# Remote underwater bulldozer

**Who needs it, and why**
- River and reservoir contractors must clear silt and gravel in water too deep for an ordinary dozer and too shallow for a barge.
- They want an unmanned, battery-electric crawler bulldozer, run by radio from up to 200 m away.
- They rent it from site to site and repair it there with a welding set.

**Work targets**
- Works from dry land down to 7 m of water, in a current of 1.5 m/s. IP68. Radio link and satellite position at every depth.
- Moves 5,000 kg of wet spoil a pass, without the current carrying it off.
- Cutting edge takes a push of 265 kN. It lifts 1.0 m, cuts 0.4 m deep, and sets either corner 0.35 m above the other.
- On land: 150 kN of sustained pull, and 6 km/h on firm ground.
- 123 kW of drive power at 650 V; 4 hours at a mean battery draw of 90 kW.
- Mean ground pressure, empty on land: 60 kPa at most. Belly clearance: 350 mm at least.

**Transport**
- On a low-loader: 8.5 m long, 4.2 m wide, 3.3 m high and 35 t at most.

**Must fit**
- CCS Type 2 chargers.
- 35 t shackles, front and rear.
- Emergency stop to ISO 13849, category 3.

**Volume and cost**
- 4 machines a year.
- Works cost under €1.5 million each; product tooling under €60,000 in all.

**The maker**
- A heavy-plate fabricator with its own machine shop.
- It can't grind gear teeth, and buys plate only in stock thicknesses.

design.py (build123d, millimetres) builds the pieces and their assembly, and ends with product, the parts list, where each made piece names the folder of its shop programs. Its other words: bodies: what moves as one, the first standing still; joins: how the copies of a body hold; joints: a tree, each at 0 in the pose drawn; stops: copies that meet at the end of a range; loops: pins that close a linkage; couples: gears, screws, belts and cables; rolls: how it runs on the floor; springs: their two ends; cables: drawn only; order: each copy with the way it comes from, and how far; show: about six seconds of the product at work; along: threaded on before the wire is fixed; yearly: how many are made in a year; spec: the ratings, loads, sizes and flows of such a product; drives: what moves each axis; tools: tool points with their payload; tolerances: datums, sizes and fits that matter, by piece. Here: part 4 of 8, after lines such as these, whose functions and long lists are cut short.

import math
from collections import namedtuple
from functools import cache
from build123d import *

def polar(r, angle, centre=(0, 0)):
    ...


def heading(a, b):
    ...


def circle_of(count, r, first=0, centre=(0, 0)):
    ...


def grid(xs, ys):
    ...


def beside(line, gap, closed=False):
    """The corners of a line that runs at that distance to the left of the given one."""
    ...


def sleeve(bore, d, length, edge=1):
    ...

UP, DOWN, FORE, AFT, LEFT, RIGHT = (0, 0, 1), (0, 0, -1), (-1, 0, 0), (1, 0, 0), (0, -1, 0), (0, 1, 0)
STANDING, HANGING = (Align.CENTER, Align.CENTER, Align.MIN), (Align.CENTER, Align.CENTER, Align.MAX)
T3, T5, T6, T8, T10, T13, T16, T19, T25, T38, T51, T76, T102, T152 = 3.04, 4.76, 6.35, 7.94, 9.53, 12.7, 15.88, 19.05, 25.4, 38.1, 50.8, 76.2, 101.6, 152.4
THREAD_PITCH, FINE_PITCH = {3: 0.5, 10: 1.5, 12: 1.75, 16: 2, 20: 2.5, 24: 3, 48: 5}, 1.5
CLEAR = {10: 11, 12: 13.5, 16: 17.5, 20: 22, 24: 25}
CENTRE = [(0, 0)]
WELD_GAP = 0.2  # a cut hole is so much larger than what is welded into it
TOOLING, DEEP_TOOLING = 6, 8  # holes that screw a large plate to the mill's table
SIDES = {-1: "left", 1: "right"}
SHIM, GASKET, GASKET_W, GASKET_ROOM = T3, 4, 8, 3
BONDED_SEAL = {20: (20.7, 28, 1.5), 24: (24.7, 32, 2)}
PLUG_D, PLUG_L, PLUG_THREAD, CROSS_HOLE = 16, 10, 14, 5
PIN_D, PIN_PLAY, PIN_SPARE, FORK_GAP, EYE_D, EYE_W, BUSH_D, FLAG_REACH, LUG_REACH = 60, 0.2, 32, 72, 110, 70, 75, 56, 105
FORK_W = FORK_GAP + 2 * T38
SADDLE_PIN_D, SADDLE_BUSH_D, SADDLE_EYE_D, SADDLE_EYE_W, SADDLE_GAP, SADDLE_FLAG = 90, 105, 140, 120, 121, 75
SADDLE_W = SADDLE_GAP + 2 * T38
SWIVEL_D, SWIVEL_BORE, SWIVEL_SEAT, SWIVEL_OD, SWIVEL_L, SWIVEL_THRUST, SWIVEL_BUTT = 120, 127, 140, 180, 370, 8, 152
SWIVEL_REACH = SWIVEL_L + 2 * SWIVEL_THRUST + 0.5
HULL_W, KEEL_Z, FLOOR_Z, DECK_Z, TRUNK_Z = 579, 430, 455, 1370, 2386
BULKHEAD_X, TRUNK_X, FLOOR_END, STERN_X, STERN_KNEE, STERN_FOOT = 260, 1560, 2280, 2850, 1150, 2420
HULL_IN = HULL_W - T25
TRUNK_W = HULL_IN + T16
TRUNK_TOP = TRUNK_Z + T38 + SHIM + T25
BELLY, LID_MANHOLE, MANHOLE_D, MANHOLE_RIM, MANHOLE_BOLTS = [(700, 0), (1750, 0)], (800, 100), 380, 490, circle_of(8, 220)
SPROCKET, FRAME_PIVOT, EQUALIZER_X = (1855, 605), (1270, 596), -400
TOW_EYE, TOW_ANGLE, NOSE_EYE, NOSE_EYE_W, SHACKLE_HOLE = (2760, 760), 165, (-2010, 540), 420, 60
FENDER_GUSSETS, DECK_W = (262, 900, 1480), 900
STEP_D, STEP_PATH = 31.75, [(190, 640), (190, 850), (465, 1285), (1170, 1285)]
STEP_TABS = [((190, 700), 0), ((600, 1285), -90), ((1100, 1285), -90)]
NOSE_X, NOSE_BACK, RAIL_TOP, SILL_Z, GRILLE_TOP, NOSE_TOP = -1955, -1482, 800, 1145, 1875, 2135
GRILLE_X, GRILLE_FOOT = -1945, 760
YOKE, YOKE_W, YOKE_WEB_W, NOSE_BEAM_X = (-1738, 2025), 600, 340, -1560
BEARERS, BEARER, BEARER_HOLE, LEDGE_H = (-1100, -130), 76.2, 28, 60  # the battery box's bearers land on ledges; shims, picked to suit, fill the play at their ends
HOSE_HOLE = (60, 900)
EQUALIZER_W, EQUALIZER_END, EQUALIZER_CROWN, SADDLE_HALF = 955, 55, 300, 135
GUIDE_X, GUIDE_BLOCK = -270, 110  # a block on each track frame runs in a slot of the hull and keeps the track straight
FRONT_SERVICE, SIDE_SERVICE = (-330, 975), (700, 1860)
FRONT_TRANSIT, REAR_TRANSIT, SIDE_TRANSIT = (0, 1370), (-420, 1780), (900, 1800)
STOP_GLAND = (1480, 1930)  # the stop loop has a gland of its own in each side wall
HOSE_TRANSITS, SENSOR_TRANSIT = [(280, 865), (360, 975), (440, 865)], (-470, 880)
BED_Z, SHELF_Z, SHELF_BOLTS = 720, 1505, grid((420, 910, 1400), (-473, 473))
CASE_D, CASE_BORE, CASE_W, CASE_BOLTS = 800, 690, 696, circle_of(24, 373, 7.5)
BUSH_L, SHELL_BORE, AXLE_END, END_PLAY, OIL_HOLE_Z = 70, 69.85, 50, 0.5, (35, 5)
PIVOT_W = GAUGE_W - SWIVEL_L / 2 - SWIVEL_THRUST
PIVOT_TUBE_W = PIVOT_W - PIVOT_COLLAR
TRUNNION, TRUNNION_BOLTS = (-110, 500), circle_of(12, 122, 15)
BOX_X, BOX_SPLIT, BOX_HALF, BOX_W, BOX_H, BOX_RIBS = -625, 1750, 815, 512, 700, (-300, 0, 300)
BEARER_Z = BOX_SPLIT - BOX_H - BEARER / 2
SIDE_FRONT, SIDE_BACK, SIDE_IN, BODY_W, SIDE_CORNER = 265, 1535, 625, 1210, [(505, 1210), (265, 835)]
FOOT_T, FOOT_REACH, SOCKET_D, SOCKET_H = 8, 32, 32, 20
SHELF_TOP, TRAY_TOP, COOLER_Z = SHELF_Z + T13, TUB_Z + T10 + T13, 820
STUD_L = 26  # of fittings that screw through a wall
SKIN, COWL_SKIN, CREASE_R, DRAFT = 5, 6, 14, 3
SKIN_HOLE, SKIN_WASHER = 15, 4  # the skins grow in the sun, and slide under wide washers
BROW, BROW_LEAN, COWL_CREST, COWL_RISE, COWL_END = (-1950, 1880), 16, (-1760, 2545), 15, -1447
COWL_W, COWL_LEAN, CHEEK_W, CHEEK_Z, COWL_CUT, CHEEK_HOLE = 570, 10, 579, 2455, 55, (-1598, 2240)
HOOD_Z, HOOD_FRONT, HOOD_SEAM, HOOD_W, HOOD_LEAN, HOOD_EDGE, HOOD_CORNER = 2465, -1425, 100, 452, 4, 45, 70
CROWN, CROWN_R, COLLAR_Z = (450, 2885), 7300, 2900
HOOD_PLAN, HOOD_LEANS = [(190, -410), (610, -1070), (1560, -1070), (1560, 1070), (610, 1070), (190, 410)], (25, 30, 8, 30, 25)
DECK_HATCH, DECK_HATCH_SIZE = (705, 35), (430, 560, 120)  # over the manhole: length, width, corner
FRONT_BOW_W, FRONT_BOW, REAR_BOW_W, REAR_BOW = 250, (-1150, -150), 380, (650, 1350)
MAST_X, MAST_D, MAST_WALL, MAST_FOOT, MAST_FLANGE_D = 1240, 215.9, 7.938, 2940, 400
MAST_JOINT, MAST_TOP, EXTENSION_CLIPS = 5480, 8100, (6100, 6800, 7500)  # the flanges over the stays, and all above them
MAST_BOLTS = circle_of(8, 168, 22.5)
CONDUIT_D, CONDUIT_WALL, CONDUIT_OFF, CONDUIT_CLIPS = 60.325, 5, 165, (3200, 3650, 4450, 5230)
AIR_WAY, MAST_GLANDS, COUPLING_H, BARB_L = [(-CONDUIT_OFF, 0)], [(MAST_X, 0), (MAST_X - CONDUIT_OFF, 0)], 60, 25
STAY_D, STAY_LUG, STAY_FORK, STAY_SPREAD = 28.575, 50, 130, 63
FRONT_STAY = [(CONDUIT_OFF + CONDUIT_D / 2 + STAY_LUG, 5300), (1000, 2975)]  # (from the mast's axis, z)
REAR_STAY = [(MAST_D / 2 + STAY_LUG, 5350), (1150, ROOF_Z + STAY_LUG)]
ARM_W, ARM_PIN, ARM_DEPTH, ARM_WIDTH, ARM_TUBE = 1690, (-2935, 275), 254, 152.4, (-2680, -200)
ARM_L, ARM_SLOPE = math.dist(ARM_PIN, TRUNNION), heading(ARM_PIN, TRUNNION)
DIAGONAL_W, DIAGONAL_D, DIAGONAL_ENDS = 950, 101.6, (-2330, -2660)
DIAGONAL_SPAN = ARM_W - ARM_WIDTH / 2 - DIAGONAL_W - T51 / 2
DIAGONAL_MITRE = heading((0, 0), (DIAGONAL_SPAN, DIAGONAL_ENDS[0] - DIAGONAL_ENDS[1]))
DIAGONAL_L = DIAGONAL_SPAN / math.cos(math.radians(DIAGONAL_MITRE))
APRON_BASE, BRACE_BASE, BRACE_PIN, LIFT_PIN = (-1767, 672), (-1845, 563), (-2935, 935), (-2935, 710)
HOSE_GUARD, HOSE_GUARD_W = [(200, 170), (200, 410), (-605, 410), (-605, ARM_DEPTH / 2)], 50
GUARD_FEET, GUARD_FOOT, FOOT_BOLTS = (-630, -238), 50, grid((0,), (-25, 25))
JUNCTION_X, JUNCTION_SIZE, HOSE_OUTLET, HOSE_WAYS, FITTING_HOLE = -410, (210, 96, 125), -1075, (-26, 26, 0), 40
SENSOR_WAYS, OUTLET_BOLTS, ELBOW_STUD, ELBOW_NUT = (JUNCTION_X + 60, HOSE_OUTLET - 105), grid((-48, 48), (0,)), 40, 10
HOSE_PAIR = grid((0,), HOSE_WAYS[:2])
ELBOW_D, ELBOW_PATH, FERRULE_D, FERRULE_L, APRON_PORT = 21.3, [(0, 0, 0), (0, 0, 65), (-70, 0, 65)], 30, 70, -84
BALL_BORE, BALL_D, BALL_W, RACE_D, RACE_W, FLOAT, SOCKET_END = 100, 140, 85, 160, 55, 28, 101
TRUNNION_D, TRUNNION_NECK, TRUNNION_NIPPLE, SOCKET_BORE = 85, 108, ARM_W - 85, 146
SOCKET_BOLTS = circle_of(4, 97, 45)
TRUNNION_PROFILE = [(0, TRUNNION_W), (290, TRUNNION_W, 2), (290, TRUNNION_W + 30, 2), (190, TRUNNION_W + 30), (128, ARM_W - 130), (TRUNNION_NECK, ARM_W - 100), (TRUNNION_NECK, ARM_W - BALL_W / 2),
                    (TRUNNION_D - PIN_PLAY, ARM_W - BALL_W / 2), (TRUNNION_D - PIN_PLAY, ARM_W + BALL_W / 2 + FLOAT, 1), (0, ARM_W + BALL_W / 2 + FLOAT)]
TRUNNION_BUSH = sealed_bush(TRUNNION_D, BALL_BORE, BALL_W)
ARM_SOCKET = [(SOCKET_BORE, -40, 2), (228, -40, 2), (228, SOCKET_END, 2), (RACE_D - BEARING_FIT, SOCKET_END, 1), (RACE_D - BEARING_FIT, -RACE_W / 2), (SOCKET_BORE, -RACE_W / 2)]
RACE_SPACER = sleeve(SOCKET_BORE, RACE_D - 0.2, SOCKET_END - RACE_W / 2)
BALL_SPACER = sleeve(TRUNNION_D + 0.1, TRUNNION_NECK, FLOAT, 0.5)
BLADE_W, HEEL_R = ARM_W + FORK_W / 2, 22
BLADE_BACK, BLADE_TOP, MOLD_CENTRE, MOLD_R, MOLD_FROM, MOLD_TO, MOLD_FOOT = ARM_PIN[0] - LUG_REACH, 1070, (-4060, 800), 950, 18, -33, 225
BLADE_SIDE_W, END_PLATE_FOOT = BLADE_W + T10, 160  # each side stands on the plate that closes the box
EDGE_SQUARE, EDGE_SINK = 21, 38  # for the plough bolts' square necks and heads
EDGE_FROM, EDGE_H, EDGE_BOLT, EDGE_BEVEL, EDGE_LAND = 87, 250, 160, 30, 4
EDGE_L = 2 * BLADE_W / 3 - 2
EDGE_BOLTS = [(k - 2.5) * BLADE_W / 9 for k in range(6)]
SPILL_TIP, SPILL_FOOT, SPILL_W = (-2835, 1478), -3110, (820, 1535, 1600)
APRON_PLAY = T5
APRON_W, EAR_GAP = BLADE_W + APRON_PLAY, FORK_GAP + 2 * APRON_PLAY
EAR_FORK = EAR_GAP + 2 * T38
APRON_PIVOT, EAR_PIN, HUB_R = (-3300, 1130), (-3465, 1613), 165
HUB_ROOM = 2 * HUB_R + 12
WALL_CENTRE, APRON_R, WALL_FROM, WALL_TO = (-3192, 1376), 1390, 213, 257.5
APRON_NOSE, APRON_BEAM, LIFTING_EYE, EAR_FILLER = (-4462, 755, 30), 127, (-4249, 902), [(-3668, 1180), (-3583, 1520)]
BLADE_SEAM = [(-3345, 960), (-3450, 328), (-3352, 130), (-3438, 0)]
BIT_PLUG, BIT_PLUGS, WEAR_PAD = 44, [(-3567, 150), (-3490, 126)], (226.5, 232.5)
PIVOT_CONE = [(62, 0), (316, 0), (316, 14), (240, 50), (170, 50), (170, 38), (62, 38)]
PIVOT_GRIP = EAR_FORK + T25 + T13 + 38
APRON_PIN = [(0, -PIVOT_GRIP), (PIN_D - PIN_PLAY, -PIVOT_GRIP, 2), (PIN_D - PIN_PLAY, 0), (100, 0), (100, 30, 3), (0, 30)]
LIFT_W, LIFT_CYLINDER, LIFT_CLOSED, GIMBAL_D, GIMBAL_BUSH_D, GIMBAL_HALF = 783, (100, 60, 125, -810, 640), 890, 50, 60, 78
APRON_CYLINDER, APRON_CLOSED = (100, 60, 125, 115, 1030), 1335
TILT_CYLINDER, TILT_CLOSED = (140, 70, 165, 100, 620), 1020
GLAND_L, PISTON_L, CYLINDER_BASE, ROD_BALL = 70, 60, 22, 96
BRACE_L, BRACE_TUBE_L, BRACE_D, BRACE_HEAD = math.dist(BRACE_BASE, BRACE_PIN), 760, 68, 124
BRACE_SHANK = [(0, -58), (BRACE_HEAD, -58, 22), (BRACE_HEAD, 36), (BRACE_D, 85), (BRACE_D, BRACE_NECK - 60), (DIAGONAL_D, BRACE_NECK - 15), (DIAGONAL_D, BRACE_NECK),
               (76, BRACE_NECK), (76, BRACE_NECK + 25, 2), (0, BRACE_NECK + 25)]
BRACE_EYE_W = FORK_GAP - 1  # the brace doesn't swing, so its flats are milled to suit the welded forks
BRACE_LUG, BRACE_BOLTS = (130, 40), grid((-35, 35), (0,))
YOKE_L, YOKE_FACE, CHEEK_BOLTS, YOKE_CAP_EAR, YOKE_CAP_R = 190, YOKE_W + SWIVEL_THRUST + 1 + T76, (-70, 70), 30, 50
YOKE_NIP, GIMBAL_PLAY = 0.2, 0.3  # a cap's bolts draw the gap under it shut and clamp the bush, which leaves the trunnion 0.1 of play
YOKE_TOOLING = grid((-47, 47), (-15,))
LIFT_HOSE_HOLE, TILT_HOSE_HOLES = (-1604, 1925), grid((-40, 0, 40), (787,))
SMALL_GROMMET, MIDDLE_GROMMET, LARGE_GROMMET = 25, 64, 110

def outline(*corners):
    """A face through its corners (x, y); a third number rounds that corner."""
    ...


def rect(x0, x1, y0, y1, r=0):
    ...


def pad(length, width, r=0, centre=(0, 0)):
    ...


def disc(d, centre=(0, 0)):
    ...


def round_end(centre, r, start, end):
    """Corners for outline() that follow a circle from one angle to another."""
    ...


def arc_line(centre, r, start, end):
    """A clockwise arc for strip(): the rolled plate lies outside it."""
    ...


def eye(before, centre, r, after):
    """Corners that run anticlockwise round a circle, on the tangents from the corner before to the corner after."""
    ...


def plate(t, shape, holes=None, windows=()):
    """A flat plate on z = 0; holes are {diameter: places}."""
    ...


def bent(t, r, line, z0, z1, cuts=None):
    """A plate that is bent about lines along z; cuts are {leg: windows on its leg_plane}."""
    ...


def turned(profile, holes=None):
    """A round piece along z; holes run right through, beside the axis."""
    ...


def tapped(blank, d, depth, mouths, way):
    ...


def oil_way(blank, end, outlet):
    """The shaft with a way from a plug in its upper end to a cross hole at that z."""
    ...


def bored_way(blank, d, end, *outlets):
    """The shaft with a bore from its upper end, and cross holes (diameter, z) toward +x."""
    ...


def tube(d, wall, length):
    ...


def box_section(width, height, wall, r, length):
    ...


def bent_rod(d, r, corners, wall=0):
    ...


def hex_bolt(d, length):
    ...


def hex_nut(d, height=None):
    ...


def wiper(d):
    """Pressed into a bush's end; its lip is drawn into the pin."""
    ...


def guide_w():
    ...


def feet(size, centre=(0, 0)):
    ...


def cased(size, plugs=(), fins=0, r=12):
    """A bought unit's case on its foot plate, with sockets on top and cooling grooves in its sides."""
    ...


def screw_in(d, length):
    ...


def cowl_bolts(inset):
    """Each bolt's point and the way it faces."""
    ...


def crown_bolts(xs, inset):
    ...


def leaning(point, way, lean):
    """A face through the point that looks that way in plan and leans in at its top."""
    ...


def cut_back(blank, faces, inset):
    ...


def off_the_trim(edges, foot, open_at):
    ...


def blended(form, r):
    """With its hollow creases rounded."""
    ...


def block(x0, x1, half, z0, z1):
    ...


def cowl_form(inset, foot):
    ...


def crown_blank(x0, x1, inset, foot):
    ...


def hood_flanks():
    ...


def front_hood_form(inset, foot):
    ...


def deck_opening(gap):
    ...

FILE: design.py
def rear_hood_form(inset, foot):
    start = HOOD_SEAM - 30 - inset
    walls = [leaning((*a, HOOD_Z), heading(a, b) - 90, lean) for a, b, lean in zip(HOOD_PLAN, HOOD_PLAN[1:], HOOD_LEANS)]
    body = (cut_back(crown_blank(HOOD_PLAN[0][0] - 30, 1700, inset, foot), walls, inset) + cut_back(crown_blank(start, 900, inset, foot), hood_flanks(), inset)).solid()
    body = body.fillet(HOOD_CORNER - inset, [edge for edge in body.edges() if edge.bounding_box().size.Z > 200 and abs(edge.center().Y) > HOOD_W])
    with BuildPart() as form:
        add(blended(body, 2 * CREASE_R + inset))
        fillet(off_the_trim(form.faces().sort_by(Axis.Z)[-1].edges(), foot, [start]), HOOD_EDGE - inset)
        for x, d in ((MAST_X - 10, MAST_FLANGE_D + 50), (MAST_X - FRONT_STAY[1][0] + 60, 230)):  # collars round the mast and the stay's post
            with Locations((x, 0, COLLAR_Z - 140)):
                Cone(d / 2 + 7 - inset, d / 2 - 3 - inset, 200, align=STANDING)
        extrude(Pos(*DECK_HATCH, COLLAR_Z - 140) * deck_opening(7 - inset), amount=200, taper=DRAFT)
    return blended(form.solid(), CREASE_R + inset)


def skin(form, wall, room, holes):
    """A formed skin, trimmed to its room; holes are (diameter, place)."""
    foot = room.bounding_box().min.Z
    with BuildPart() as cover:
        add(form(0, foot - 10))
        add(form(wall, foot - 20), mode=Mode.SUBTRACT)
        add(room, mode=Mode.INTERSECT)
        for d, place in holes:
            with Locations(place):
                Cylinder(d / 2, 4 * wall, mode=Mode.SUBTRACT)
    return cover.part


def skin_bolts(points, w):
    return [Plane(origin=(x, s * w, z), x_dir=RIGHT, z_dir=(polar(1, angle)[0], 0, polar(1, angle)[1])).location for (x, z), angle in points for s in SIDES]


def make_nose_cowl():
    cheek = CHEEK_W - (CHEEK_HOLE[1] - NOSE_TOP) * math.tan(math.radians(DRAFT))
    holes = [(SKIN_HOLE, place) for place in skin_bolts(cowl_bolts(0), YOKE_WEB_W + T25 / 2)] + [(50, leaning(at(CHEEK_HOLE, s * cheek), s * 90, DRAFT).location) for s in SIDES]
    return skin(cowl_form, COWL_SKIN, block(BROW[0] - 50, COWL_END, CHEEK_W + 6, BROW[1], COLLAR_Z), holes)


def make_front_hood():
    holes = [(SKIN_HOLE, place) for place in skin_bolts(crown_bolts(FRONT_BOW, 0), FRONT_BOW_W + T19 / 2)]
    return skin(front_hood_form, SKIN, block(HOOD_FRONT, HOOD_SEAM - 1, HOOD_W + 6, HOOD_Z, COLLAR_Z), holes)


def make_rear_hood():
    holes = [(SKIN_HOLE, place) for place in skin_bolts(crown_bolts(REAR_BOW, 0), REAR_BOW_W - T19 / 2)]
    return skin(rear_hood_form, SKIN, block(HOOD_SEAM + 1, 1700, BODY_W, HOOD_Z, COLLAR_Z), holes)


def make_deck_hatch():
    with BuildPart() as hatch:  # drawn shut, as one piece
        extrude(deck_opening(10), amount=6)
        extrude(deck_opening(-15), amount=10)
        extrude(deck_opening(-SKIN - 1) - deck_opening(-SKIN - 6), amount=-12)
        with Locations(*[(0, s * 200, 10) for s in SIDES]):  # sunk handles
            Box(90, 30, 10, mode=Mode.SUBTRACT)
    return hatch.part


def make_skin_washer():
    return plate(SKIN_WASHER, disc(28), {10.5: CENTRE})


def hood_bow(xs, foot):
    pads = crown_bolts(xs, SKIN + 0.06)
    (a, b), (c, d) = [[polar(28, angle + turn, point) for turn in (90, -90)] for point, angle in pads]
    bow = plate(T19, outline((a[0] - 20, foot), (d[0] + 20, foot), d, c, (c[0] - 30, foot + 60, 40), (b[0] + 30, foot + 60, 40), b, a))
    for point, angle in pads:
        bow = tapped(bow, 10, 24, [(*point, T19 / 2)], polar(-1, angle))
    return bow


def make_front_hood_bow():
    return hood_bow(FRONT_BOW, BOX_SPLIT + BOX_H)


def make_rear_hood_bow():
    return hood_bow(REAR_BOW, TRUNK_TOP)


def make_mast_stub():
    with BuildPart() as stub:
        add(tube(MAST_D, MAST_WALL, MAST_FOOT - T25 - TRUNK_TOP))
        extrude(Plane.YZ * disc(CLEAR[10], (0, 14)), amount=MAST_D, mode=Mode.SUBTRACT)  # drain
    return stub.part


def make_mast_head_flange():
    return plate(T25, disc(MAST_FLANGE_D), {24: CENTRE + AIR_WAY, 40: circle_of(2, 65, 90), 20: MAST_BOLTS})


def make_mast_foot_flange():
    return plate(T25, disc(MAST_FLANGE_D), {160: CENTRE, 48: AIR_WAY, CLEAR[20]: MAST_BOLTS})


def make_mast():
    return tube(MAST_D, MAST_WALL, MAST_JOINT - MAST_FOOT - 2 * T25)


def make_mast_extension():
    return tube(MAST_D, MAST_WALL, MAST_TOP - MAST_JOINT - 2 * T25)


def make_air_pipe():
    return tube(CONDUIT_D, CONDUIT_WALL, MAST_JOINT - MAST_FOOT - 2 * T25)


def make_air_pipe_extension():
    return tube(CONDUIT_D, CONDUIT_WALL, MAST_TOP - MAST_JOINT - 2 * T25)


def make_pipe_clip():
    return plate(T19, rect(MAST_D / 2, CONDUIT_OFF - CONDUIT_D / 2, -50, 50))


def make_mast_cap():
    return plate(T25, disc(MAST_FLANGE_D), {24: CENTRE, 20: AIR_WAY, CLEAR[20]: MAST_BOLTS})


def make_antenna_head():
    return turned([(0, -STUD_L), (24, -STUD_L), (24, 0), (120, 0), (170, 15), (170, 50, 12), (90, 72), (50, 72), (50, 100, 10), (0, 100)])


def make_snorkel_valve():
    with BuildPart() as valve:
        add(screw_in(28, 60))
        Cylinder(6, STUD_L + BARB_L, align=HANGING)
    return valve.part


def mast_coupling(d):
    """A socket in a head flange, with the plug of the section above in it."""
    with BuildPart() as coupling:
        add(hex_bolt(24, STUD_L))
        Cylinder(d / 2, COUPLING_H - 20, align=STANDING)
        Cylinder(9, COUPLING_H, align=STANDING)
        Cylinder(6, STUD_L + BARB_L, align=HANGING)
    return coupling.part


def make_mast_connector():
    return mast_coupling(32)


def make_air_coupling():
    return mast_coupling(26)


def make_mast_gland():
    with BuildPart() as gland:
        add(hex_bolt(24, STUD_L))
        Hole(6)
    return gland.part


def make_stay_lug():
    return plate(T19, outline(*eye((-STAY_LUG, -38), (0, 0), 28, (-STAY_LUG, 38))), {CLEAR[16]: CENTRE})


def make_stay_post():
    r, _ = FRONT_STAY[1]
    return plate(T19, outline(*eye((r - 70, TRUNK_TOP), FRONT_STAY[1], 28, (r - 155, TRUNK_TOP))), {CLEAR[16]: [FRONT_STAY[1]]})


def stay(ends):
    length = round(math.dist(*ends)) - 2 * STAY_FORK
    return tapped(tapped(plate(length, disc(STAY_D)), 16, 50, [(0, 0, 0)], UP), 16, 50, [(0, 0, length)], DOWN)


def make_front_stay():
    return stay(FRONT_STAY)


def make_rear_stay():
    return stay(REAR_STAY)


def make_stay_fork():
    with BuildPart() as fork:
        extrude(outline(*eye((62, 17), (0, 0), 20, (62, -17))), amount=19, both=True)
        Box(100, 50, T19 + 0.1, mode=Mode.SUBTRACT)
        Hole(CLEAR[16] / 2)
        with Locations(Plane.YZ):
            add(turned([(0, 60), (30, 60), (30, STAY_FORK - 5, 4), (16, STAY_FORK - 5), (16, STAY_FORK + 40), (0, STAY_FORK + 40)]))
    return fork.part


# ---------------------------------------------------------------- arms, blade, apron and cylinders

def on_arm(point):
    """A point of the side view, as the arm's pieces are drawn."""
    return polar(math.dist(TRUNNION, point), heading(TRUNNION, point) - ARM_SLOPE)


def flag_hole(pin, angle):
    return polar(FLAG_REACH, angle, pin)


def make_trunnion():
    """The end bolt shuts the grease way."""
    end, core = TRUNNION_PROFILE[-1][1], PLUG_D - FINE_PITCH
    with BuildPart() as trunnion:
        add(bored_way(turned(TRUNNION_PROFILE, {CLEAR[20]: TRUNNION_BOLTS}), 20 - THREAD_PITCH[20], end, (CROSS_HOLE, ARM_W + FLOAT / 2), (core, TRUNNION_NIPPLE)))
        extrude(Pos(0, 0, end) * disc(20), amount=-42, mode=Mode.SUBTRACT)
        extrude(Plane.YZ.offset(TRUNNION_NECK / 2) * disc(PLUG_D, (0, TRUNNION_NIPPLE)), amount=-PLUG_THREAD, mode=Mode.SUBTRACT)
    return trunnion.part


def ball_ring(d, bore, width):
    with BuildPart() as ball:
        with BuildSketch(Plane.XZ):
            Circle(d / 2)
            add(rect(bore / 2, d, -width / 2, width / 2), mode=Mode.INTERSECT)
        revolve(axis=Axis.Z)
    return ball.part


def make_trunnion_ball():
    return ball_ring(BALL_D, BALL_BORE, BALL_W)


def make_trunnion_race():
    with BuildPart() as race:
        Cylinder(RACE_D / 2, RACE_W)
        Sphere(BALL_D / 2 + 0.08, mode=Mode.SUBTRACT)
    return race.part


def make_trunnion_bush():
    return turned(TRUNNION_BUSH)


def make_trunnion_wiper():
    return wiper(TRUNNION_D)


def make_ball_spacer():
    """On the left only: the right ball floats when the blade tilts."""
    return turned(BALL_SPACER)


def make_race_spacer():
    return turned(RACE_SPACER)


def make_end_washer():
    return plate(T13, disc(BALL_BORE), {20.5: CENTRE})


def make_arm_tube():
    seats = [(JUNCTION_X, feet(JUNCTION_SIZE)), (HOSE_OUTLET, OUTLET_BOLTS), *grid(GUARD_FEET, [FOOT_BOLTS])]
    holes = {FITTING_HOLE: grid((HOSE_OUTLET, JUNCTION_X), HOSE_WAYS[:2]), SMALL_GROMMET: grid(SENSOR_WAYS, (0,)), 12: [(x + u, v) for x, spots in seats for u, v in spots]}
    with BuildPart() as arm:
        add(box_section(ARM_DEPTH, ARM_WIDTH, T16, 24, ARM_TUBE[1] - ARM_TUBE[0]))
        with BuildSketch(Plane.YZ.offset(ARM_DEPTH / 2)):
            for d, spots in holes.items():
                with Locations(*[(y, x - ARM_TUBE[0]) for x, y in spots]):
                    Circle(d / 2)
        extrude(amount=-T16, mode=Mode.SUBTRACT)
        extrude(Plane.YZ * disc(CLEAR[12], (0, 20)), amount=-ARM_DEPTH, mode=Mode.SUBTRACT)  # drain
    return arm.part


def make_arm_end_plate():
    return plate(T19, pad(ARM_DEPTH + 6, ARM_WIDTH + 6, 19))


def make_arm_socket():
    return tapped(turned(ARM_SOCKET), 12, 26, [(*p, SOCKET_END) for p in SOCKET_BOLTS], DOWN)


def make_socket_web():
    return plate(T76, rect(ARM_TUBE[1] + T19, -65, -110, 110), {ARM_SOCKET[1][0] + WELD_GAP: CENTRE})


def make_socket_cover():
    half, front = ARM_DEPTH / 2, ARM_TUBE[1] + 10
    return plate(T13, outline((front, -half), (115, -half), (200, -45), (200, 45), (115, half), (front, half)), {CLEAR[12]: SOCKET_BOLTS})


def make_arm_eye():
    root = ARM_L + ARM_TUBE[0] - T19
    return plate(T51, outline(*eye((root, 120), (0, 0), 88, (root, -120))), {EYE_D + WELD_GAP: CENTRE})


def make_diagonal():
    cut = polar(1, DIAGONAL_MITRE + 90)
    with BuildPart() as strut:
        with Locations((0, 0, -DIAGONAL_D)):
            add(tube(DIAGONAL_D, T13, DIAGONAL_L + 2 * DIAGONAL_D))
        split(bisect_by=Plane(origin=(0, 0, 0), z_dir=(cut[0], 0, cut[1])), keep=Keep.TOP)
        split(bisect_by=Plane(origin=(0, 0, DIAGONAL_L), z_dir=(cut[0], 0, cut[1])), keep=Keep.BOTTOM)
    return strut.part


def make_diagonal_web():
    behind = DIAGONAL_D / 2 * DIAGONAL_L / DIAGONAL_SPAN  # it closes the triangle that carries the blade's side loads
    return plate(T25, outline((ARM_TUBE[0] + 5, 0), (DIAGONAL_ENDS[0] - behind, 0), (DIAGONAL_ENDS[1] - behind, DIAGONAL_SPAN), (-2745, DIAGONAL_SPAN), (-2745, 70)))


def make_diagonal_eye():
    tail = ARM_L + DIAGONAL_ENDS[1] + 80
    return plate(T51, outline(*eye((tail, 70, 40), (0, 0), 88, (tail, -70, 40))), {EYE_D + WELD_GAP: CENTRE})


def make_arm_bracket():
    high, low, top = on_arm(APRON_BASE), on_arm(BRACE_BASE), ARM_DEPTH / 2
    shape = outline((-1900, top), (-1150, top), (-1150, top + 12), *eye((-1370, top + 50, 400), high, 80, (-1835, top + 45, 40)), (-1900, top + 15))
    return plate(T38, shape, {PIN_D: [high, low], 12: [flag_hole(high, -60), flag_hole(low, -10)], TOOLING: grid((-1800, -1650, -1500, -1350), (top + 18,))})


def make_arm_doubler():
    return plate(T10, outline((-1915, 10, 60), (-1125, 10, 60), (-1125, 102), (-1915, 102)))


def make_hose_guard_band():
    return bent(T6, 16, HOSE_GUARD, -HOSE_GUARD_W, HOSE_GUARD_W)


def make_hose_guard_side():
    low, back, front, foot = HOSE_GUARD
    shape = outline(low, (*back, 22), (*front, 22), foot, (-565, foot[1]), (-565, 300, 25), (-255, 300, 25), (-255, foot[1]), (-215, foot[1]), (-215, low[1]))
    return plate(T6, shape, windows=[rect(25, 175, 195, 280, 20)])


def make_hose_guard_foot():
    return plate(T13, pad(GUARD_FOOT, 2 * HOSE_GUARD_W), {CLEAR[12]: FOOT_BOLTS})


def make_elbow_plate():
    return plate(T10, pad(130, 100, 10), {CLEAR[12]: OUTLET_BOLTS, 20.5: HOSE_PAIR})


def make_hose_junction():
    with BuildPart() as junction:
        add(cased(JUNCTION_SIZE, r=6))
        extrude(Pos(0, 0, JUNCTION_SIZE[2]) * pad(JUNCTION_SIZE[0] + 8, JUNCTION_SIZE[1] + 20, 6), amount=10)
        extrude(Pos(0, 0, FOOT_T) * pad(JUNCTION_SIZE[0], JUNCTION_SIZE[1] + 20, 6), amount=22)
    return tapped(junction.part, 20, 18, [(*p, 0) for p in HOSE_PAIR], UP)


def make_brace_tube():
    return tube(DIAGONAL_D, T13, BRACE_TUBE_L)


def make_brace_shank():
    with BuildPart() as shank:
        add(turned(BRACE_SHANK))
        with Locations(*[(0, s * BRACE_EYE_W, 0) for s in SIDES]):
            Box(BRACE_HEAD, BRACE_EYE_W, 2 * BRACE_HEAD, mode=Mode.SUBTRACT)
        extrude(Plane.XZ * disc(BUSH_D), amount=BRACE_EYE_W, both=True, mode=Mode.SUBTRACT)
    return shank.part


def make_brace_lug():
    return plate(T25, pad(*BRACE_LUG, 6), {12: BRACE_BOLTS})


def make_hose_elbow():
    with BuildPart() as elbow:
        add(hex_bolt(20, ELBOW_STUD))
        Hole(6)
        add(bent_rod(ELBOW_D, 40, ELBOW_PATH, 4))
        with Locations(Plane(origin=ELBOW_PATH[-1], z_dir=FORE)):
            add(turned(sleeve(12, FERRULE_D, FERRULE_L, 2)))
    return elbow.part


def make_elbow_nut():
    return hex_nut(20, ELBOW_NUT)


def make_hose_union():
    with BuildPart() as union:
        add(hex_nut(20, PLUG_THREAD))
        add(turned([(12, PLUG_THREAD), (26, PLUG_THREAD), (26, 24), (FERRULE_D, 24), (FERRULE_D, FERRULE_L, 2), (12, FERRULE_L)]))
    return union.part


def make_hose_ferrule():
    with BuildPart() as ferrule:
        add(hex_bolt(20, PLUG_THREAD))
        add(turned([(0, 0), (20, 0), (20, 20), (FERRULE_D, 20, 2), (FERRULE_D, FERRULE_L, 2), (0, FERRULE_L)]))
        Hole(6)
    return ferrule.part


def mold_line():
    line = arc_line(MOLD_CENTRE, MOLD_R, MOLD_FROM, MOLD_TO)
    return [*line[:-1], polar(MOLD_FOOT, MOLD_TO - 90, line[-1])]


def make_moldboard_half():
    """The two halves are alike: the bolts of the cutting edges are evenly spaced."""
    line = mold_line()
    along = math.dist(line[1][:2], line[2]) - MOLD_FOOT + EDGE_BOLT
    return bent(T19, 0, line, -BLADE_W / 2, BLADE_W / 2, {1: [disc(CLEAR[20], (along, (k - 4) * BLADE_W / 9)) for k in range(9)]})


def blade_back_line():
    start = polar(MOLD_R + T19 + 0.1, MOLD_TO, MOLD_CENTRE)
    heel = (BLADE_BACK, start[1] + (BLADE_BACK - start[0]) * math.tan(math.radians(MOLD_TO)))
    reach = math.sqrt((MOLD_R + T19 + 0.1) ** 2 - (BLADE_TOP - T10 - MOLD_CENTRE[1]) ** 2)
    return [start, heel, (BLADE_BACK, BLADE_TOP), (MOLD_CENTRE[0] + reach, BLADE_TOP)]


def make_blade_back_half():
    return bent(T10, HEEL_R, blade_back_line(), -BLADE_W / 2, BLADE_W / 2)


def make_blade_rib():
    start, heel, top, end = beside(blade_back_line(), T10)
    return plate(T25, outline(polar(-30, MOLD_TO, start), (*heel, 30), (*top, 30), (end[0] - 30, end[1])), {2 * (MOLD_R + T19 + 0.1): [MOLD_CENTRE]})


def make_lip_gusset():
    """Six of them take the whole push on one cutting edge at about 120 MPa."""
    start, heel, top, _ = blade_back_line()
    toe, tail = polar(MOLD_FOOT - 5, MOLD_TO - 90, start), BLADE_BACK - 12
    box = outline(polar(-20, MOLD_TO, start), (*heel, HEEL_R + T10), top)
    return plate(T25, outline(polar(10, MOLD_TO + 90, start), toe, polar(15, MOLD_TO, toe), (tail, heel[1]), (tail, start[1])), windows=[box])


def make_cutting_edge(squares=True):
    run = (T25 - EDGE_LAND) / math.tan(math.radians(EDGE_BEVEL))
    with BuildPart() as edge:
        extrude(Plane.XZ * outline((0, 0), (EDGE_H, 0), (EDGE_H, EDGE_LAND), (EDGE_H - run, T25), (0, T25)), amount=EDGE_L / 2, both=True)
        with Locations(*[(EDGE_BOLT - EDGE_FROM, y, T25) for y in EDGE_BOLTS]):
            CounterSinkHole(CLEAR[20] / 2, EDGE_SINK / 2, counter_sink_angle=90)
            if squares:
                Box(EDGE_SQUARE, EDGE_SQUARE, 2 * T25, mode=Mode.SUBTRACT)
        with Locations(*[(20, y, T25) for y in EDGE_BOLTS]):
            Hole(TOOLING / 2)
    return edge.part


def make_plough_bolt():
    with BuildPart() as bolt:
        add(turned([(0, -70), (20, -70, 1), (20, -9), (EDGE_SINK, 0), (0, 0)]))
        Box(20.4, 20.4, 17, align=HANGING)
    return bolt.part


def make_blade_end_plate():
    _, heel, top, _ = blade_back_line()
    *face, knee = arc_line(MOLD_CENTRE, MOLD_R, math.degrees(math.asin((BLADE_TOP - MOLD_CENTRE[1]) / MOLD_R)), MOLD_TO)
    return plate(T10, outline(*face, polar(END_PLATE_FOOT, MOLD_TO - 90, knee), heel, top), {HUB_ROOM: [APRON_PIVOT]})


def make_blade_side():
    shape = outline(*BLADE_SEAM, (-3350, 0), (BLADE_BACK + 12, 120), (BLADE_BACK + 12, 1115), (-3110, 1245, 30), (-3200, 1245), APRON_PIVOT)
    return plate(T25, shape, {HUB_ROOM: [APRON_PIVOT], 30: [(-3090, 1135)]})


def make_heel_strip():
    return plate(T13, outline((-3428, 4), (-3350, 4), (BLADE_BACK + 8, 123), (BLADE_BACK + 8, 213), (-3283, 108, 40), (-3356, 112)))


def make_side_strip():
    return plate(T6, outline((-3190, 980), (-3190, 650), (-3120, 390), (BLADE_BACK + 8, 300), (BLADE_BACK + 8, 1085), (-3118, 1085)))


def make_pivot_lug():
    with BuildSketch() as shape:
        add(outline(*eye((-3120, 1060), APRON_PIVOT, 92, (-3090, 760))))
        add(disc(2 * MOLD_R - 0.2, MOLD_CENTRE), mode=Mode.INTERSECT)
    return plate(T51, shape.sketch, {EYE_D + WELD_GAP: [APRON_PIVOT]})


def make_spill_guard():
    inner, tip, outer = SPILL_W
    return plate(T13, outline((0, inner - 500), (190, inner - 370), (190, inner), (math.dist((SPILL_FOOT, BLADE_TOP), SPILL_TIP), tip, 8), (0, outer)))


def make_spill_gusset():
    foot = (SPILL_FOOT, BLADE_TOP)
    return plate(T13, outline(foot, (BLADE_BACK, BLADE_TOP), (BLADE_BACK, 990), (-2850, 1075, 15), polar(-40, heading(foot, SPILL_TIP), SPILL_TIP)))


def apron_rim(start, end, inset=0):
    return [polar(APRON_R - inset, start, WALL_CENTRE), *round_end(WALL_CENTRE, APRON_R - inset, start, end), polar(APRON_R - inset, end, WALL_CENTRE)]


def apron_seam():
    return [(x - 8, z) for x, z in BLADE_SEAM[2::-1]]


def make_apron_side():
    with BuildSketch() as shape:
        add(outline(*apron_rim(WALL_FROM, WALL_TO + 2), *apron_seam(), (APRON_PIVOT[0] - 25, APRON_PIVOT[1]), polar(HUB_R - 1, 116, APRON_PIVOT), APRON_NOSE))
        add(disc(2 * HUB_R, APRON_PIVOT))
    return plate(T25, shape.sketch, {62: [APRON_PIVOT]})


def make_apron_doubler():
    with BuildSketch() as shape:
        add(outline(polar(APRON_R, WALL_FROM, WALL_CENTRE), (-3380, 1070), polar(HUB_R - 1, 116, APRON_PIVOT), APRON_NOSE))
        add(disc(2 * HUB_R, APRON_PIVOT))
    return plate(T13, shape.sketch, {62: [APRON_PIVOT]})


def make_apron_liner():
    return plate(T5, outline(*apron_rim(236, WALL_TO + 2), *apron_seam()[:2], (-3357, 940), (-3440, 985)))


def make_side_bit():
    return plate(T19, outline((-3625, 215, 15), (-3650, 62, 15), (-3448, 8), (-3364, 132)), {BIT_PLUG: BIT_PLUGS})


def make_bit_plug():
    return plate(T16, disc(BIT_PLUG - WELD_GAP))


def make_wear_pad():
    return plate(T10, outline(*[polar(APRON_R - inset, angle, WALL_CENTRE) for inset, angle in grid((4,), WEAR_PAD) + grid((105,), WEAR_PAD[::-1])]))


def make_wall_pad():
    return plate(T51, outline(*apron_rim(*WEAR_PAD, inset=8), *apron_rim(*WEAR_PAD[::-1], inset=-17)))


def make_lifting_eye():
    return plate(T19, outline(*eye((80, -175, 55), (0, 0), 48, (-80, -175, 55))), {40: CENTRE})


def make_apron_ear():
    """Drawn from the pivot."""
    pin = (EAR_PIN[0] - APRON_PIVOT[0], EAR_PIN[1] - APRON_PIVOT[1])
    shape = outline((-560, -110), (-480, -260, 120), *round_end((0, 0), 105, -72, 19), *round_end(pin, 88, 19, 166), (-385, 0, 200))
    return plate(T38, shape, {PIN_D: [(0, 0), pin], 12: [flag_hole(pin, -90)], TOOLING: [(-110, -80), (-440, -170), (-280, -20), (-130, 110)]})


def make_ear_filler():
    return plate(T19, rect(0, round(math.dist(*EAR_FILLER)), -EAR_GAP / 2, EAR_GAP / 2))


def make_ear_rib():
    return plate(T13, outline((-3632, 1302), (-3320, 1455), (-3338, 1502), (-3616, 1365)))


def make_pivot_cone():
    return turned(PIVOT_CONE)


def make_apron_pin():
    return tapped(oil_way(turned(APRON_PIN), APRON_PIN[-1][1], EAR_FORK / 2 + 25 - PIVOT_GRIP), 20, 42, [(0, 0, -PIVOT_GRIP)], UP)


def make_apron_thrust_washer():
    return plate(APRON_PLAY, disc(EYE_D), {PIN_D + 0.5: CENTRE})


def make_apron_wall_half():
    return bent(T13, 0, arc_line(WALL_CENTRE, APRON_R - T13 - 8, WALL_TO, WALL_FROM), -APRON_W / 2, APRON_W / 2)


def make_apron_beam():
    return box_section(APRON_BEAM, APRON_BEAM, 9.525, 19, 2 * APRON_W)


def make_apron_spill_plate():
    return plate(T10, outline((0, -1490), (175, -1000), (175, 1000), (0, 1490)))


def barrel(size, ports):
    """A cylinder's barrel along x, with its ports on the side of y that is given."""
    bore, rod, d, back, front = size
    with BuildPart() as body:
        with Locations(Plane.YZ):
            add(turned([(0, back), (d, back, 8), (d, front - 60), (d + 10, front - 60), (d + 10, front, 4), (rod + 0.1, front), (rod + 0.1, front - GLAND_L), (bore, front - GLAND_L),
                        (bore, back + CYLINDER_BASE), (0, back + CYLINDER_BASE)]))
        with Locations(*[(x, ports * (d / 2 + 14), 0) for x in port_places(size)]):
            Box(50, 44, 44)
    return body.part


def port_places(size):
    return (size[3] + 110, size[4] - 110)


def piston_rod(size, closed, neck):
    """Along x, from the pin of its eye."""
    bore, rod, _, back, _ = size
    tail = back + CYLINDER_BASE - closed
    with BuildPart() as body:
        with Locations(Plane.YZ):
            add(turned([(0, tail), (bore - 0.1, tail), (bore - 0.1, tail + PISTON_L), (rod, tail + PISTON_L), (rod, -neck), (0, -neck)]))
    return body.part


def with_eye(blank, reach):
    with BuildPart() as body:
        add(blank)
        Cylinder(EYE_D / 2, EYE_W)
        if reach:
            extrude(rect(0, reach + 5, -42, 42), amount=EYE_W / 2 - 4, both=True)
        Cylinder(PIN_D / 2, EYE_W, mode=Mode.SUBTRACT)
    return body.part


def stroke(size):
    return size[4] - size[3] - CYLINDER_BASE - GLAND_L - PISTON_L


def apron_ports():
    return [(x - 25, APRON_PORT, 0) for x in port_places(APRON_CYLINDER)]


def make_apron_barrel():
    return tapped(with_eye(barrel(APRON_CYLINDER, -1), APRON_CYLINDER[3]), 20, 18, apron_ports(), AFT)


def make_apron_rod():
    with BuildPart() as rod:
        add(piston_rod(APRON_CYLINDER, APRON_CLOSED, 40))
        with Locations(Plane.YZ):  # the eye's shank
            add(turned([(0, -280), (68, -280, 3), (68, -40), (0, -40)]))
    return with_eye(rod.part, 0)

def make_tilt_barrel():
    return with_eye(barrel(TILT_CYLINDER, 1), TILT_CYLINDER[3])


def make_tilt_rod():
    return with_eye(piston_rod(TILT_CYLINDER, TILT_CLOSED, 38), 0)


def make_lift_barrel():
    back, front = port_places(LIFT_CYLINDER)
    with BuildPart() as body:
        add(barrel(LIFT_CYLINDER, 1))
        with Locations(Plane.YZ.offset(-60)):
            add(turned(sleeve(LIFT_CYLINDER[2] - 5, 150, 120, 2)))
        with Locations(Rot(90, 0, 0), Rot(-90, 0, 0)):
            add(turned([(0, 58), (80, 58), (80, GIMBAL_HALF - END_PLAY), (GIMBAL_D - GIMBAL_PLAY, GIMBAL_HALF - END_PLAY), (GIMBAL_D - GIMBAL_PLAY, GIMBAL_HALF + 37, 2), (0, GIMBAL_HALF + 37)]))
        add(bent_rod(22, 50, [(back, 86), (-290, 86), (-170, 192), (170, 192), (290, 86), (front, 86)]))  # steel pipe to the rod end
        with Locations((-380, 80, 0)):  # port block
            Box(90, 50, 60)
        with Locations((-560, 80, 0), (420, 80, 0)):  # pipe clamps
            Box(25, 46, 40)
        with Locations(Plane.YZ.offset(LIFT_CYLINDER[3] + 70)):  # seam of the end cap
            add(turned(sleeve(LIFT_CYLINDER[2] - 5, LIFT_CYLINDER[2] + 6, 12, 2)))
    return body.part


def make_lift_rod():
    with BuildPart() as rod:
        add(piston_rod(LIFT_CYLINDER, LIFT_CLOSED, 110))
        extrude(outline(*eye((-115, -26), (0, 0), 66, (-115, 26))), amount=17, both=True)
        Sphere(ROD_BALL / 2 + 0.08, mode=Mode.SUBTRACT)
    return rod.part


def make_lift_rod_ball():
    return ball_ring(ROD_BALL, PIN_D, EYE_W)


def make_yoke_base():
    return plate(T76, pad(YOKE_L + 30, 2 * (GIMBAL_HALF + 59), 15), {SWIVEL_BUTT + WELD_GAP: CENTRE})


def make_yoke_cheek():
    cheek = plate(T51, rect(-YOKE_L / 2, YOKE_L / 2, YOKE_FACE - LIFT_W, 0), {GIMBAL_BUSH_D: CENTRE, DEEP_TOOLING: YOKE_TOOLING})
    return tapped(cheek, 20, 44, [(x, 0, T51 / 2) for x in CHEEK_BOLTS], LEFT)


def make_yoke_cap():
    half = [(YOKE_L / 2, -YOKE_NIP), (YOKE_L / 2, -YOKE_CAP_EAR, 8), (46, -YOKE_CAP_EAR), (26, -YOKE_CAP_R, 40)]
    with BuildPart() as cap:
        add(plate(T51, outline(*half, *[(-x, *rest) for x, *rest in half[::-1]]), {GIMBAL_BUSH_D: CENTRE, DEEP_TOOLING: YOKE_TOOLING}))
        with Locations(*[Plane(origin=(x, 0, T51 / 2), z_dir=RIGHT) for x in CHEEK_BOLTS]):
            Hole(CLEAR[20] / 2)
    return cap.part


def make_gimbal_bush():
    return turned(sleeve(GIMBAL_D, GIMBAL_BUSH_D, 38, 0.5))


# ---------------------------------------------------------------- placing, joining and order of assembly

PLACES, BODIES, JOINS, JOINTS, COUPLES, LOOPS, STOPS, SPRINGS, DRIVES, DRIVE_WHEELS, CABLES = {}, {"hull": []}, [], [], [], [], [], [], [], [], []
HERE, FLIP, HALF_TURN = Location(), Rot(180, 0, 0), Rot(0, 0, 180)
AWAY = 8000  # far enough to be outside the machine, whichever way


def at(point, y):
    """A point of the side view, at that y."""
    return (point[0], y, point[1])


def frame(origin, x_dir, z_dir):
    return Plane(origin=origin, x_dir=x_dir, z_dir=z_dir).location


def axis_of(place):
    return tuple(round(v, 6) for v in place.z_axis.direction)


def across(y, point=(0, 0), angle=0):
    """For a piece drawn in the side view: its z runs from y to the left."""
    return frame(at(point, y), at(polar(1, angle), 0), LEFT)


def side(s, w, t):
    """For a plate drawn in the side view that lies from w to w + t out from the middle."""
    return across(s * (w + t / 2) + t / 2)


def outward(s, point, w, angle=0):
    return frame(at(point, s * w), at(polar(1, angle), 0), (0, s, 0))


def athwart(x, point=(0, 0)):
    """For a piece drawn as (y, z): its z runs aft from x."""
    return frame((x, *point), RIGHT, AFT)


def facing(origin, way):
    """On an upright wall: z stands out from it, y points up."""
    return frame(origin, Vector(UP).cross(Vector(way)), way)


def level(s, z, t):
    """For a plate drawn in plan for the right side; on the left it is turned over."""
    return Pos(0, 0, z) if s > 0 else Pos(0, 0, z + t) * FLIP


def threads(d, mouths, way, depth, male=False, fine=False):
    return [{"male": male, "d": d, "pitch": FINE_PITCH if fine else THREAD_PITCH[d], "from": tuple(Vector(p)), "to": tuple(Vector(p) + Vector(way) * depth)} for p in mouths]


def hinge(body, on, point, axis=RIGHT, name=None, **more):
    JOINTS.append({"name": name or body, "type": "hinge", "on": on, "moves": body, "at": tuple(point), "axis": axis, **more})


class Bench:
    """The machine, or a group that is built aside: it numbers the copies, and keeps their places, bodies, joins and order."""

    def __init__(self, body, origin=HERE):
        self.body, self.origin, self.steps = body, origin, []

    def seen_from(self, origin, body=None):
        view = Bench(body or self.body, origin)
        view.steps = self.steps
        return view

    def name(self, piece, place, body=None):
        PLACES.setdefault(piece, []).append(self.origin * place)
        copy = f"{piece}-{len(PLACES[piece])}"
        BODIES.setdefault(body or self.body, []).append(copy)
        return copy

    def step(self, copies, way=UP, then=None, first=120, path=None):
        """They come in straight from one way, or leave by that way first and then by another, or follow a path."""
        def turned_with_bench(move):
            return [round(v, 6) for v in (self.origin * Pos(Vector(move))).position - self.origin.position]
        if then:
            path = [Vector(way) * first, Vector(then) * AWAY]
        if not any("put" in step for step in self.steps):
            self.steps.append({"put": copies})
        elif path:
            self.steps.append({"put": copies, "path": [turned_with_bench(move) for move in path]})
        else:
            self.steps.append({"put": copies, "from": turned_with_bench(way), "travel": AWAY})

    def put(self, piece, place, way=UP, body=None, weld=(), press=None, **route):
        copy = self.name(piece, place, body)
        self.step([copy], way, **route)
        JOINS.extend([copy, other, "weld"] for other in ([weld] if isinstance(weld, str) else weld))  # MAG fillets and butts
        if press:
            JOINS.append([copy, press, "press"])
        return copy

    def unit(self, parts, way=UP, **route):
        copies = [self.name(*part) for part in parts]
        self.step(copies, way, **route)
        return copies

    def bolts(self, piece, place, spots, z, body=None, **route):
        self.step([self.name(piece, place * Pos(*spot, z), body) for spot in spots], axis_of(place), **route)

    def take(self, group, way=UP, **route):
        first = next(step["put"][0] for step in group.steps if "put" in step)
        title = f"{first[1:]}, filled" if first.startswith("@") else f"group of {first}"
        self.steps.append({"group": title, "steps": group.steps})
        self.step([f"@{title}"], way, **route)


MAIN = Bench("hull")


def pin_joint(bench, middle, body, piece="Pin", fork=FORK_W, reach=FLAG_REACH, spare=PIN_SPARE, **route):
    """A flagged pin through the fork whose middle is there; it comes from +z of that place."""
    pin = Bench(body, origin=bench.origin * middle)
    shank = pin.put(piece, Pos(0, 0, -fork / 2 - 4))
    pin.put(f"{piece} flag", Pos(0, 0, fork / 2), weld=shank)
    pin.put("Grease nipple", Pos(0, 0, fork / 2 + spare - 4))
    bench.take(pin, axis_of(middle), **route)
    bench.bolts("Bolt M12x30", middle, [(reach, 0)], fork / 2 + T13, body, **route)


def bush_eye(bench, place, boss, way=UP, kind="Eye", length=EYE_W):
    sealed = Bench(bench.body, bench.origin * place)
    bush = sealed.put(f"{kind} bush", HERE, press=boss)
    for end in (FLIP, Pos(0, 0, length)):
        sealed.put(f"{kind} wiper", end, axis_of(end), press=bush)
    bench.take(sealed, way)


def lay_seal(name, place, way=UP, seat=None):
    """On a seat that is upright or overhead, shim and gasket are bonded with marine adhesive."""
    for piece, z in ((f"{name} shim", 0), (f"{name} gasket", (SHIM - GASKET) / 2)):
        ring = MAIN.put(piece, place * Pos(0, 0, z), way)
        if seat:
            JOINS.append([ring, seat, "glue"])


def seat_seal(bench, piece, place, holder):
    rubber, _ = bench.unit([(piece, place), (f"{piece} ring", place)], axis_of(place))
    JOINS.append([rubber, holder, "press"])


def screw_in_sealed(bench, piece, d, face, spots):
    bench.bolts(f"Bonded seal M{d}", face, spots, 0)
    bench.bolts(piece, face, spots, BONDED_SEAL[d][2])


def retain_stub(piece, spots, shoulder, body, **route):
    MAIN.put(piece, shoulder * Pos(0, 0, SWIVEL_REACH), axis_of(shoulder), body=body, **route)
    MAIN.bolts("Bolt M16x40", shoulder, spots, SWIVEL_REACH + T16, body, **route)


def guide_place(s):
    """On the guide's pin: x runs outward, z aft."""
    return frame((GUIDE_X, s * guide_w(), FRAME_PIVOT[1]), (0, s, 0), AFT)


def weld_hull():
    floor = MAIN.put("Hull floor", Pos(0, 0, FLOOR_Z))
    for spot in BELLY:
        MAIN.put("Belly ring", Pos(*spot, FLOOR_Z + T25), weld=floor)
    sides = {s: MAIN.put("Hull side", side(s, HULL_IN, T25), (0, s, 0), weld=floor) for s in SIDES}
    both = list(sides.values())
    stern = MAIN.put("Stern plate", across(0), AFT, weld=[floor, *both])
    bulkhead = MAIN.put("Bulkhead", athwart(BULKHEAD_X), weld=[floor, *both])
    pivot = MAIN.put("Pivot tube", across(PIVOT_TUBE_W, FRAME_PIVOT), LEFT, weld=both)
    MAIN.put("Motor bed", Pos(0, 0, BED_Z), weld=[bulkhead, *both])
    trunk, rails, noses = [], [], []
    for s in SIDES:
        MAIN.put("Pivot stub", outward(s, FRAME_PIVOT, PIVOT_W), (0, s, 0), weld=pivot)
        drum = MAIN.put("Drive drum", drive_place(s, HULL_W), (0, s, 0), weld=sides[s])
        back = MAIN.put("Case back", drive_place(s, CASE_W), (0, s, 0), weld=drum)
        MAIN.put("Case ring", drive_place(s, CASE_W + T51), (0, s, 0), weld=back)
        trunk.append(MAIN.put("Trunk side", side(s, HULL_IN, T16), weld=[sides[s], bulkhead]))
        MAIN.put("Shelf ledge", level(s, SHELF_Z - T19, T19), weld=trunk[-1])
        rails.append(MAIN.put("Frame rail", side(s, HULL_IN, T25), weld=sides[s]))
    back = MAIN.put("Trunk back", athwart(TRUNK_X - T16), weld=trunk)
    MAIN.put("Trunk flange", Pos(0, 0, TRUNK_Z), weld=[*trunk, back, bulkhead])
    saddle = MAIN.put("Saddle floor", Pos(EQUALIZER_X, 0, FRAME_PIVOT[1] - SADDLE_HALF - T19), weld=rails)
    for x in (EQUALIZER_X - SADDLE_W / 2, EQUALIZER_X + SADDLE_GAP / 2):
        MAIN.put("Saddle plate", athwart(x, (0, FRAME_PIVOT[1])), weld=[*rails, saddle])
    chin = MAIN.put("Chin plate", across(0), weld=rails)
    for s, rail in zip(SIDES, rails):
        MAIN.put("Guide tongue", guide_place(s) * Pos(0, 0, -T51 / 2), (0, s, 0), weld=rail)
        MAIN.put("Tow eye", outward(s, TOW_EYE, HULL_W, TOW_ANGLE), (0, s, 0), weld=sides[s])
        MAIN.put("Nose eye", side(s, NOSE_EYE_W, T38), FORE, weld=chin)
        MAIN.put("Chin gusset", side(s, NOSE_EYE_W + (T38 - T25) / 2, T25), weld=chin)
        noses.append(MAIN.put("Nose side", side(s, HULL_IN, T25), (0, s, 0), weld=[rail, sides[s]]))
        for x in BEARERS:
            MAIN.put("Bearer ledge", outward(s, (x, BEARER_Z - (BEARER + LEDGE_H) / 2), HULL_IN - T38), weld=noses[-1])
    front = MAIN.put("Grille frame", athwart(GRILLE_X), FORE, weld=[chin, *noses])
    MAIN.put("Cooler shelf", Pos(0, 0, COOLER_Z - T13), weld=[front, *noses])
    deck = MAIN.put("Nose deck", Pos(0, 0, GRILLE_TOP - T16), weld=[front, *noses])
    beam = MAIN.put("Nose beam", athwart(NOSE_BEAM_X), weld=[deck, *noses])
    MAIN.put("Rear deck", Pos(0, 0, DECK_Z), weld=[*both, back, stern])
    housings = {}
    for s, nose in zip(SIDES, noses):
        web = MAIN.put("Yoke web", side(s, YOKE_WEB_W, T25), weld=[deck, beam])
        housings[s] = MAIN.put("Swivel housing", outward(s, YOKE, YOKE_W - SWIVEL_L, 90), (0, s, 0), weld=[nose, web])
        fender = MAIN.put("Fender", level(s, DECK_Z, T25), (0, s, 0), weld=sides[s])
        for x in FENDER_GUSSETS:
            MAIN.put("Fender gusset", frame((x + T19 * (s < 0), s * HULL_W, DECK_Z), (0, s, 0), (s, 0, 0)), (0, s, 0), weld=[fender, sides[s]])
        tabs = [MAIN.put("Step tab", level(s, DECK_Z + T25, T19) * Pos(p) * Rot(0, 0, angle), weld=fender) for p, angle in STEP_TABS]
        MAIN.put("Step rail", level(s, DECK_Z + T25 + T19 + STEP_D / 2, 0), weld=tabs)
    for s in SIDES:
        inner, outer = outward(s, YOKE, YOKE_W - SWIVEL_L) * FLIP, outward(s, YOKE, YOKE_W)
        for end, route in ((inner, {"then": UP}), (outer, {})):
            bush = MAIN.put("Swivel bush", end, axis_of(end), press=housings[s], **route)
            MAIN.put("Swivel wiper", end * Pos(0, 0, SWIVEL_THRUST), axis_of(end), press=bush, **route)
        MAIN.put("Grease nipple", Pos(YOKE[0], s * (YOKE_W - SWIVEL_L / 2), YOKE[1] + SWIVEL_OD / 2))
    for s, nose in zip(SIDES, noses):
        for piece, spot in (("Large grommet", HOSE_HOLE), ("Middle grommet", LIFT_HOSE_HOLE)):
            MAIN.put(piece, outward(s, spot, HULL_W), (0, s, 0), press=nose)
    for spot in TILT_HOSE_HOLES:
        MAIN.put("Small grommet", facing((GRILLE_X, *spot), FORE), FORE, press=front)
    for spot in (FRONT_TRANSIT, SENSOR_TRANSIT, *HOSE_TRANSITS):
        MAIN.put("Cable transit", facing((BULKHEAD_X, *spot), FORE), FORE, press=bulkhead, then=UP)
    MAIN.put("Service transit", facing((BULKHEAD_X, *FRONT_SERVICE), FORE), FORE, press=bulkhead, then=UP)
    MAIN.put("Cable transit", facing((TRUNK_X, *REAR_TRANSIT), AFT), AFT, press=back)
    for s, wall in zip(SIDES, trunk):
        for piece, spot in (("Cable transit", SIDE_TRANSIT), ("Service transit", SIDE_SERVICE)):
            MAIN.put(piece, facing(at(spot, s * TRUNK_W), (0, s, 0)), (0, s, 0), press=wall)
        screw_in_sealed(MAIN, "Mast gland", 24, outward(s, STOP_GLAND, TRUNK_W), CENTRE)


def fit_equalizer():
    middle = athwart(EQUALIZER_X, (0, FRAME_PIVOT[1]))
    bar = Bench("equalizer", origin=middle)
    beam = bar.put("Equalizer bar", Pos(0, 0, -T51 / 2))
    place = Pos(0, 0, -SADDLE_EYE_W / 2)
    bush_eye(bar, place, bar.put("Equalizer boss", place, weld=beam), kind="Equalizer", length=SADDLE_EYE_W)
    MAIN.take(bar, LEFT)
    pin_joint(MAIN, middle, "hull", "Equalizer pin", SADDLE_W, SADDLE_FLAG, then=UP, first=250)
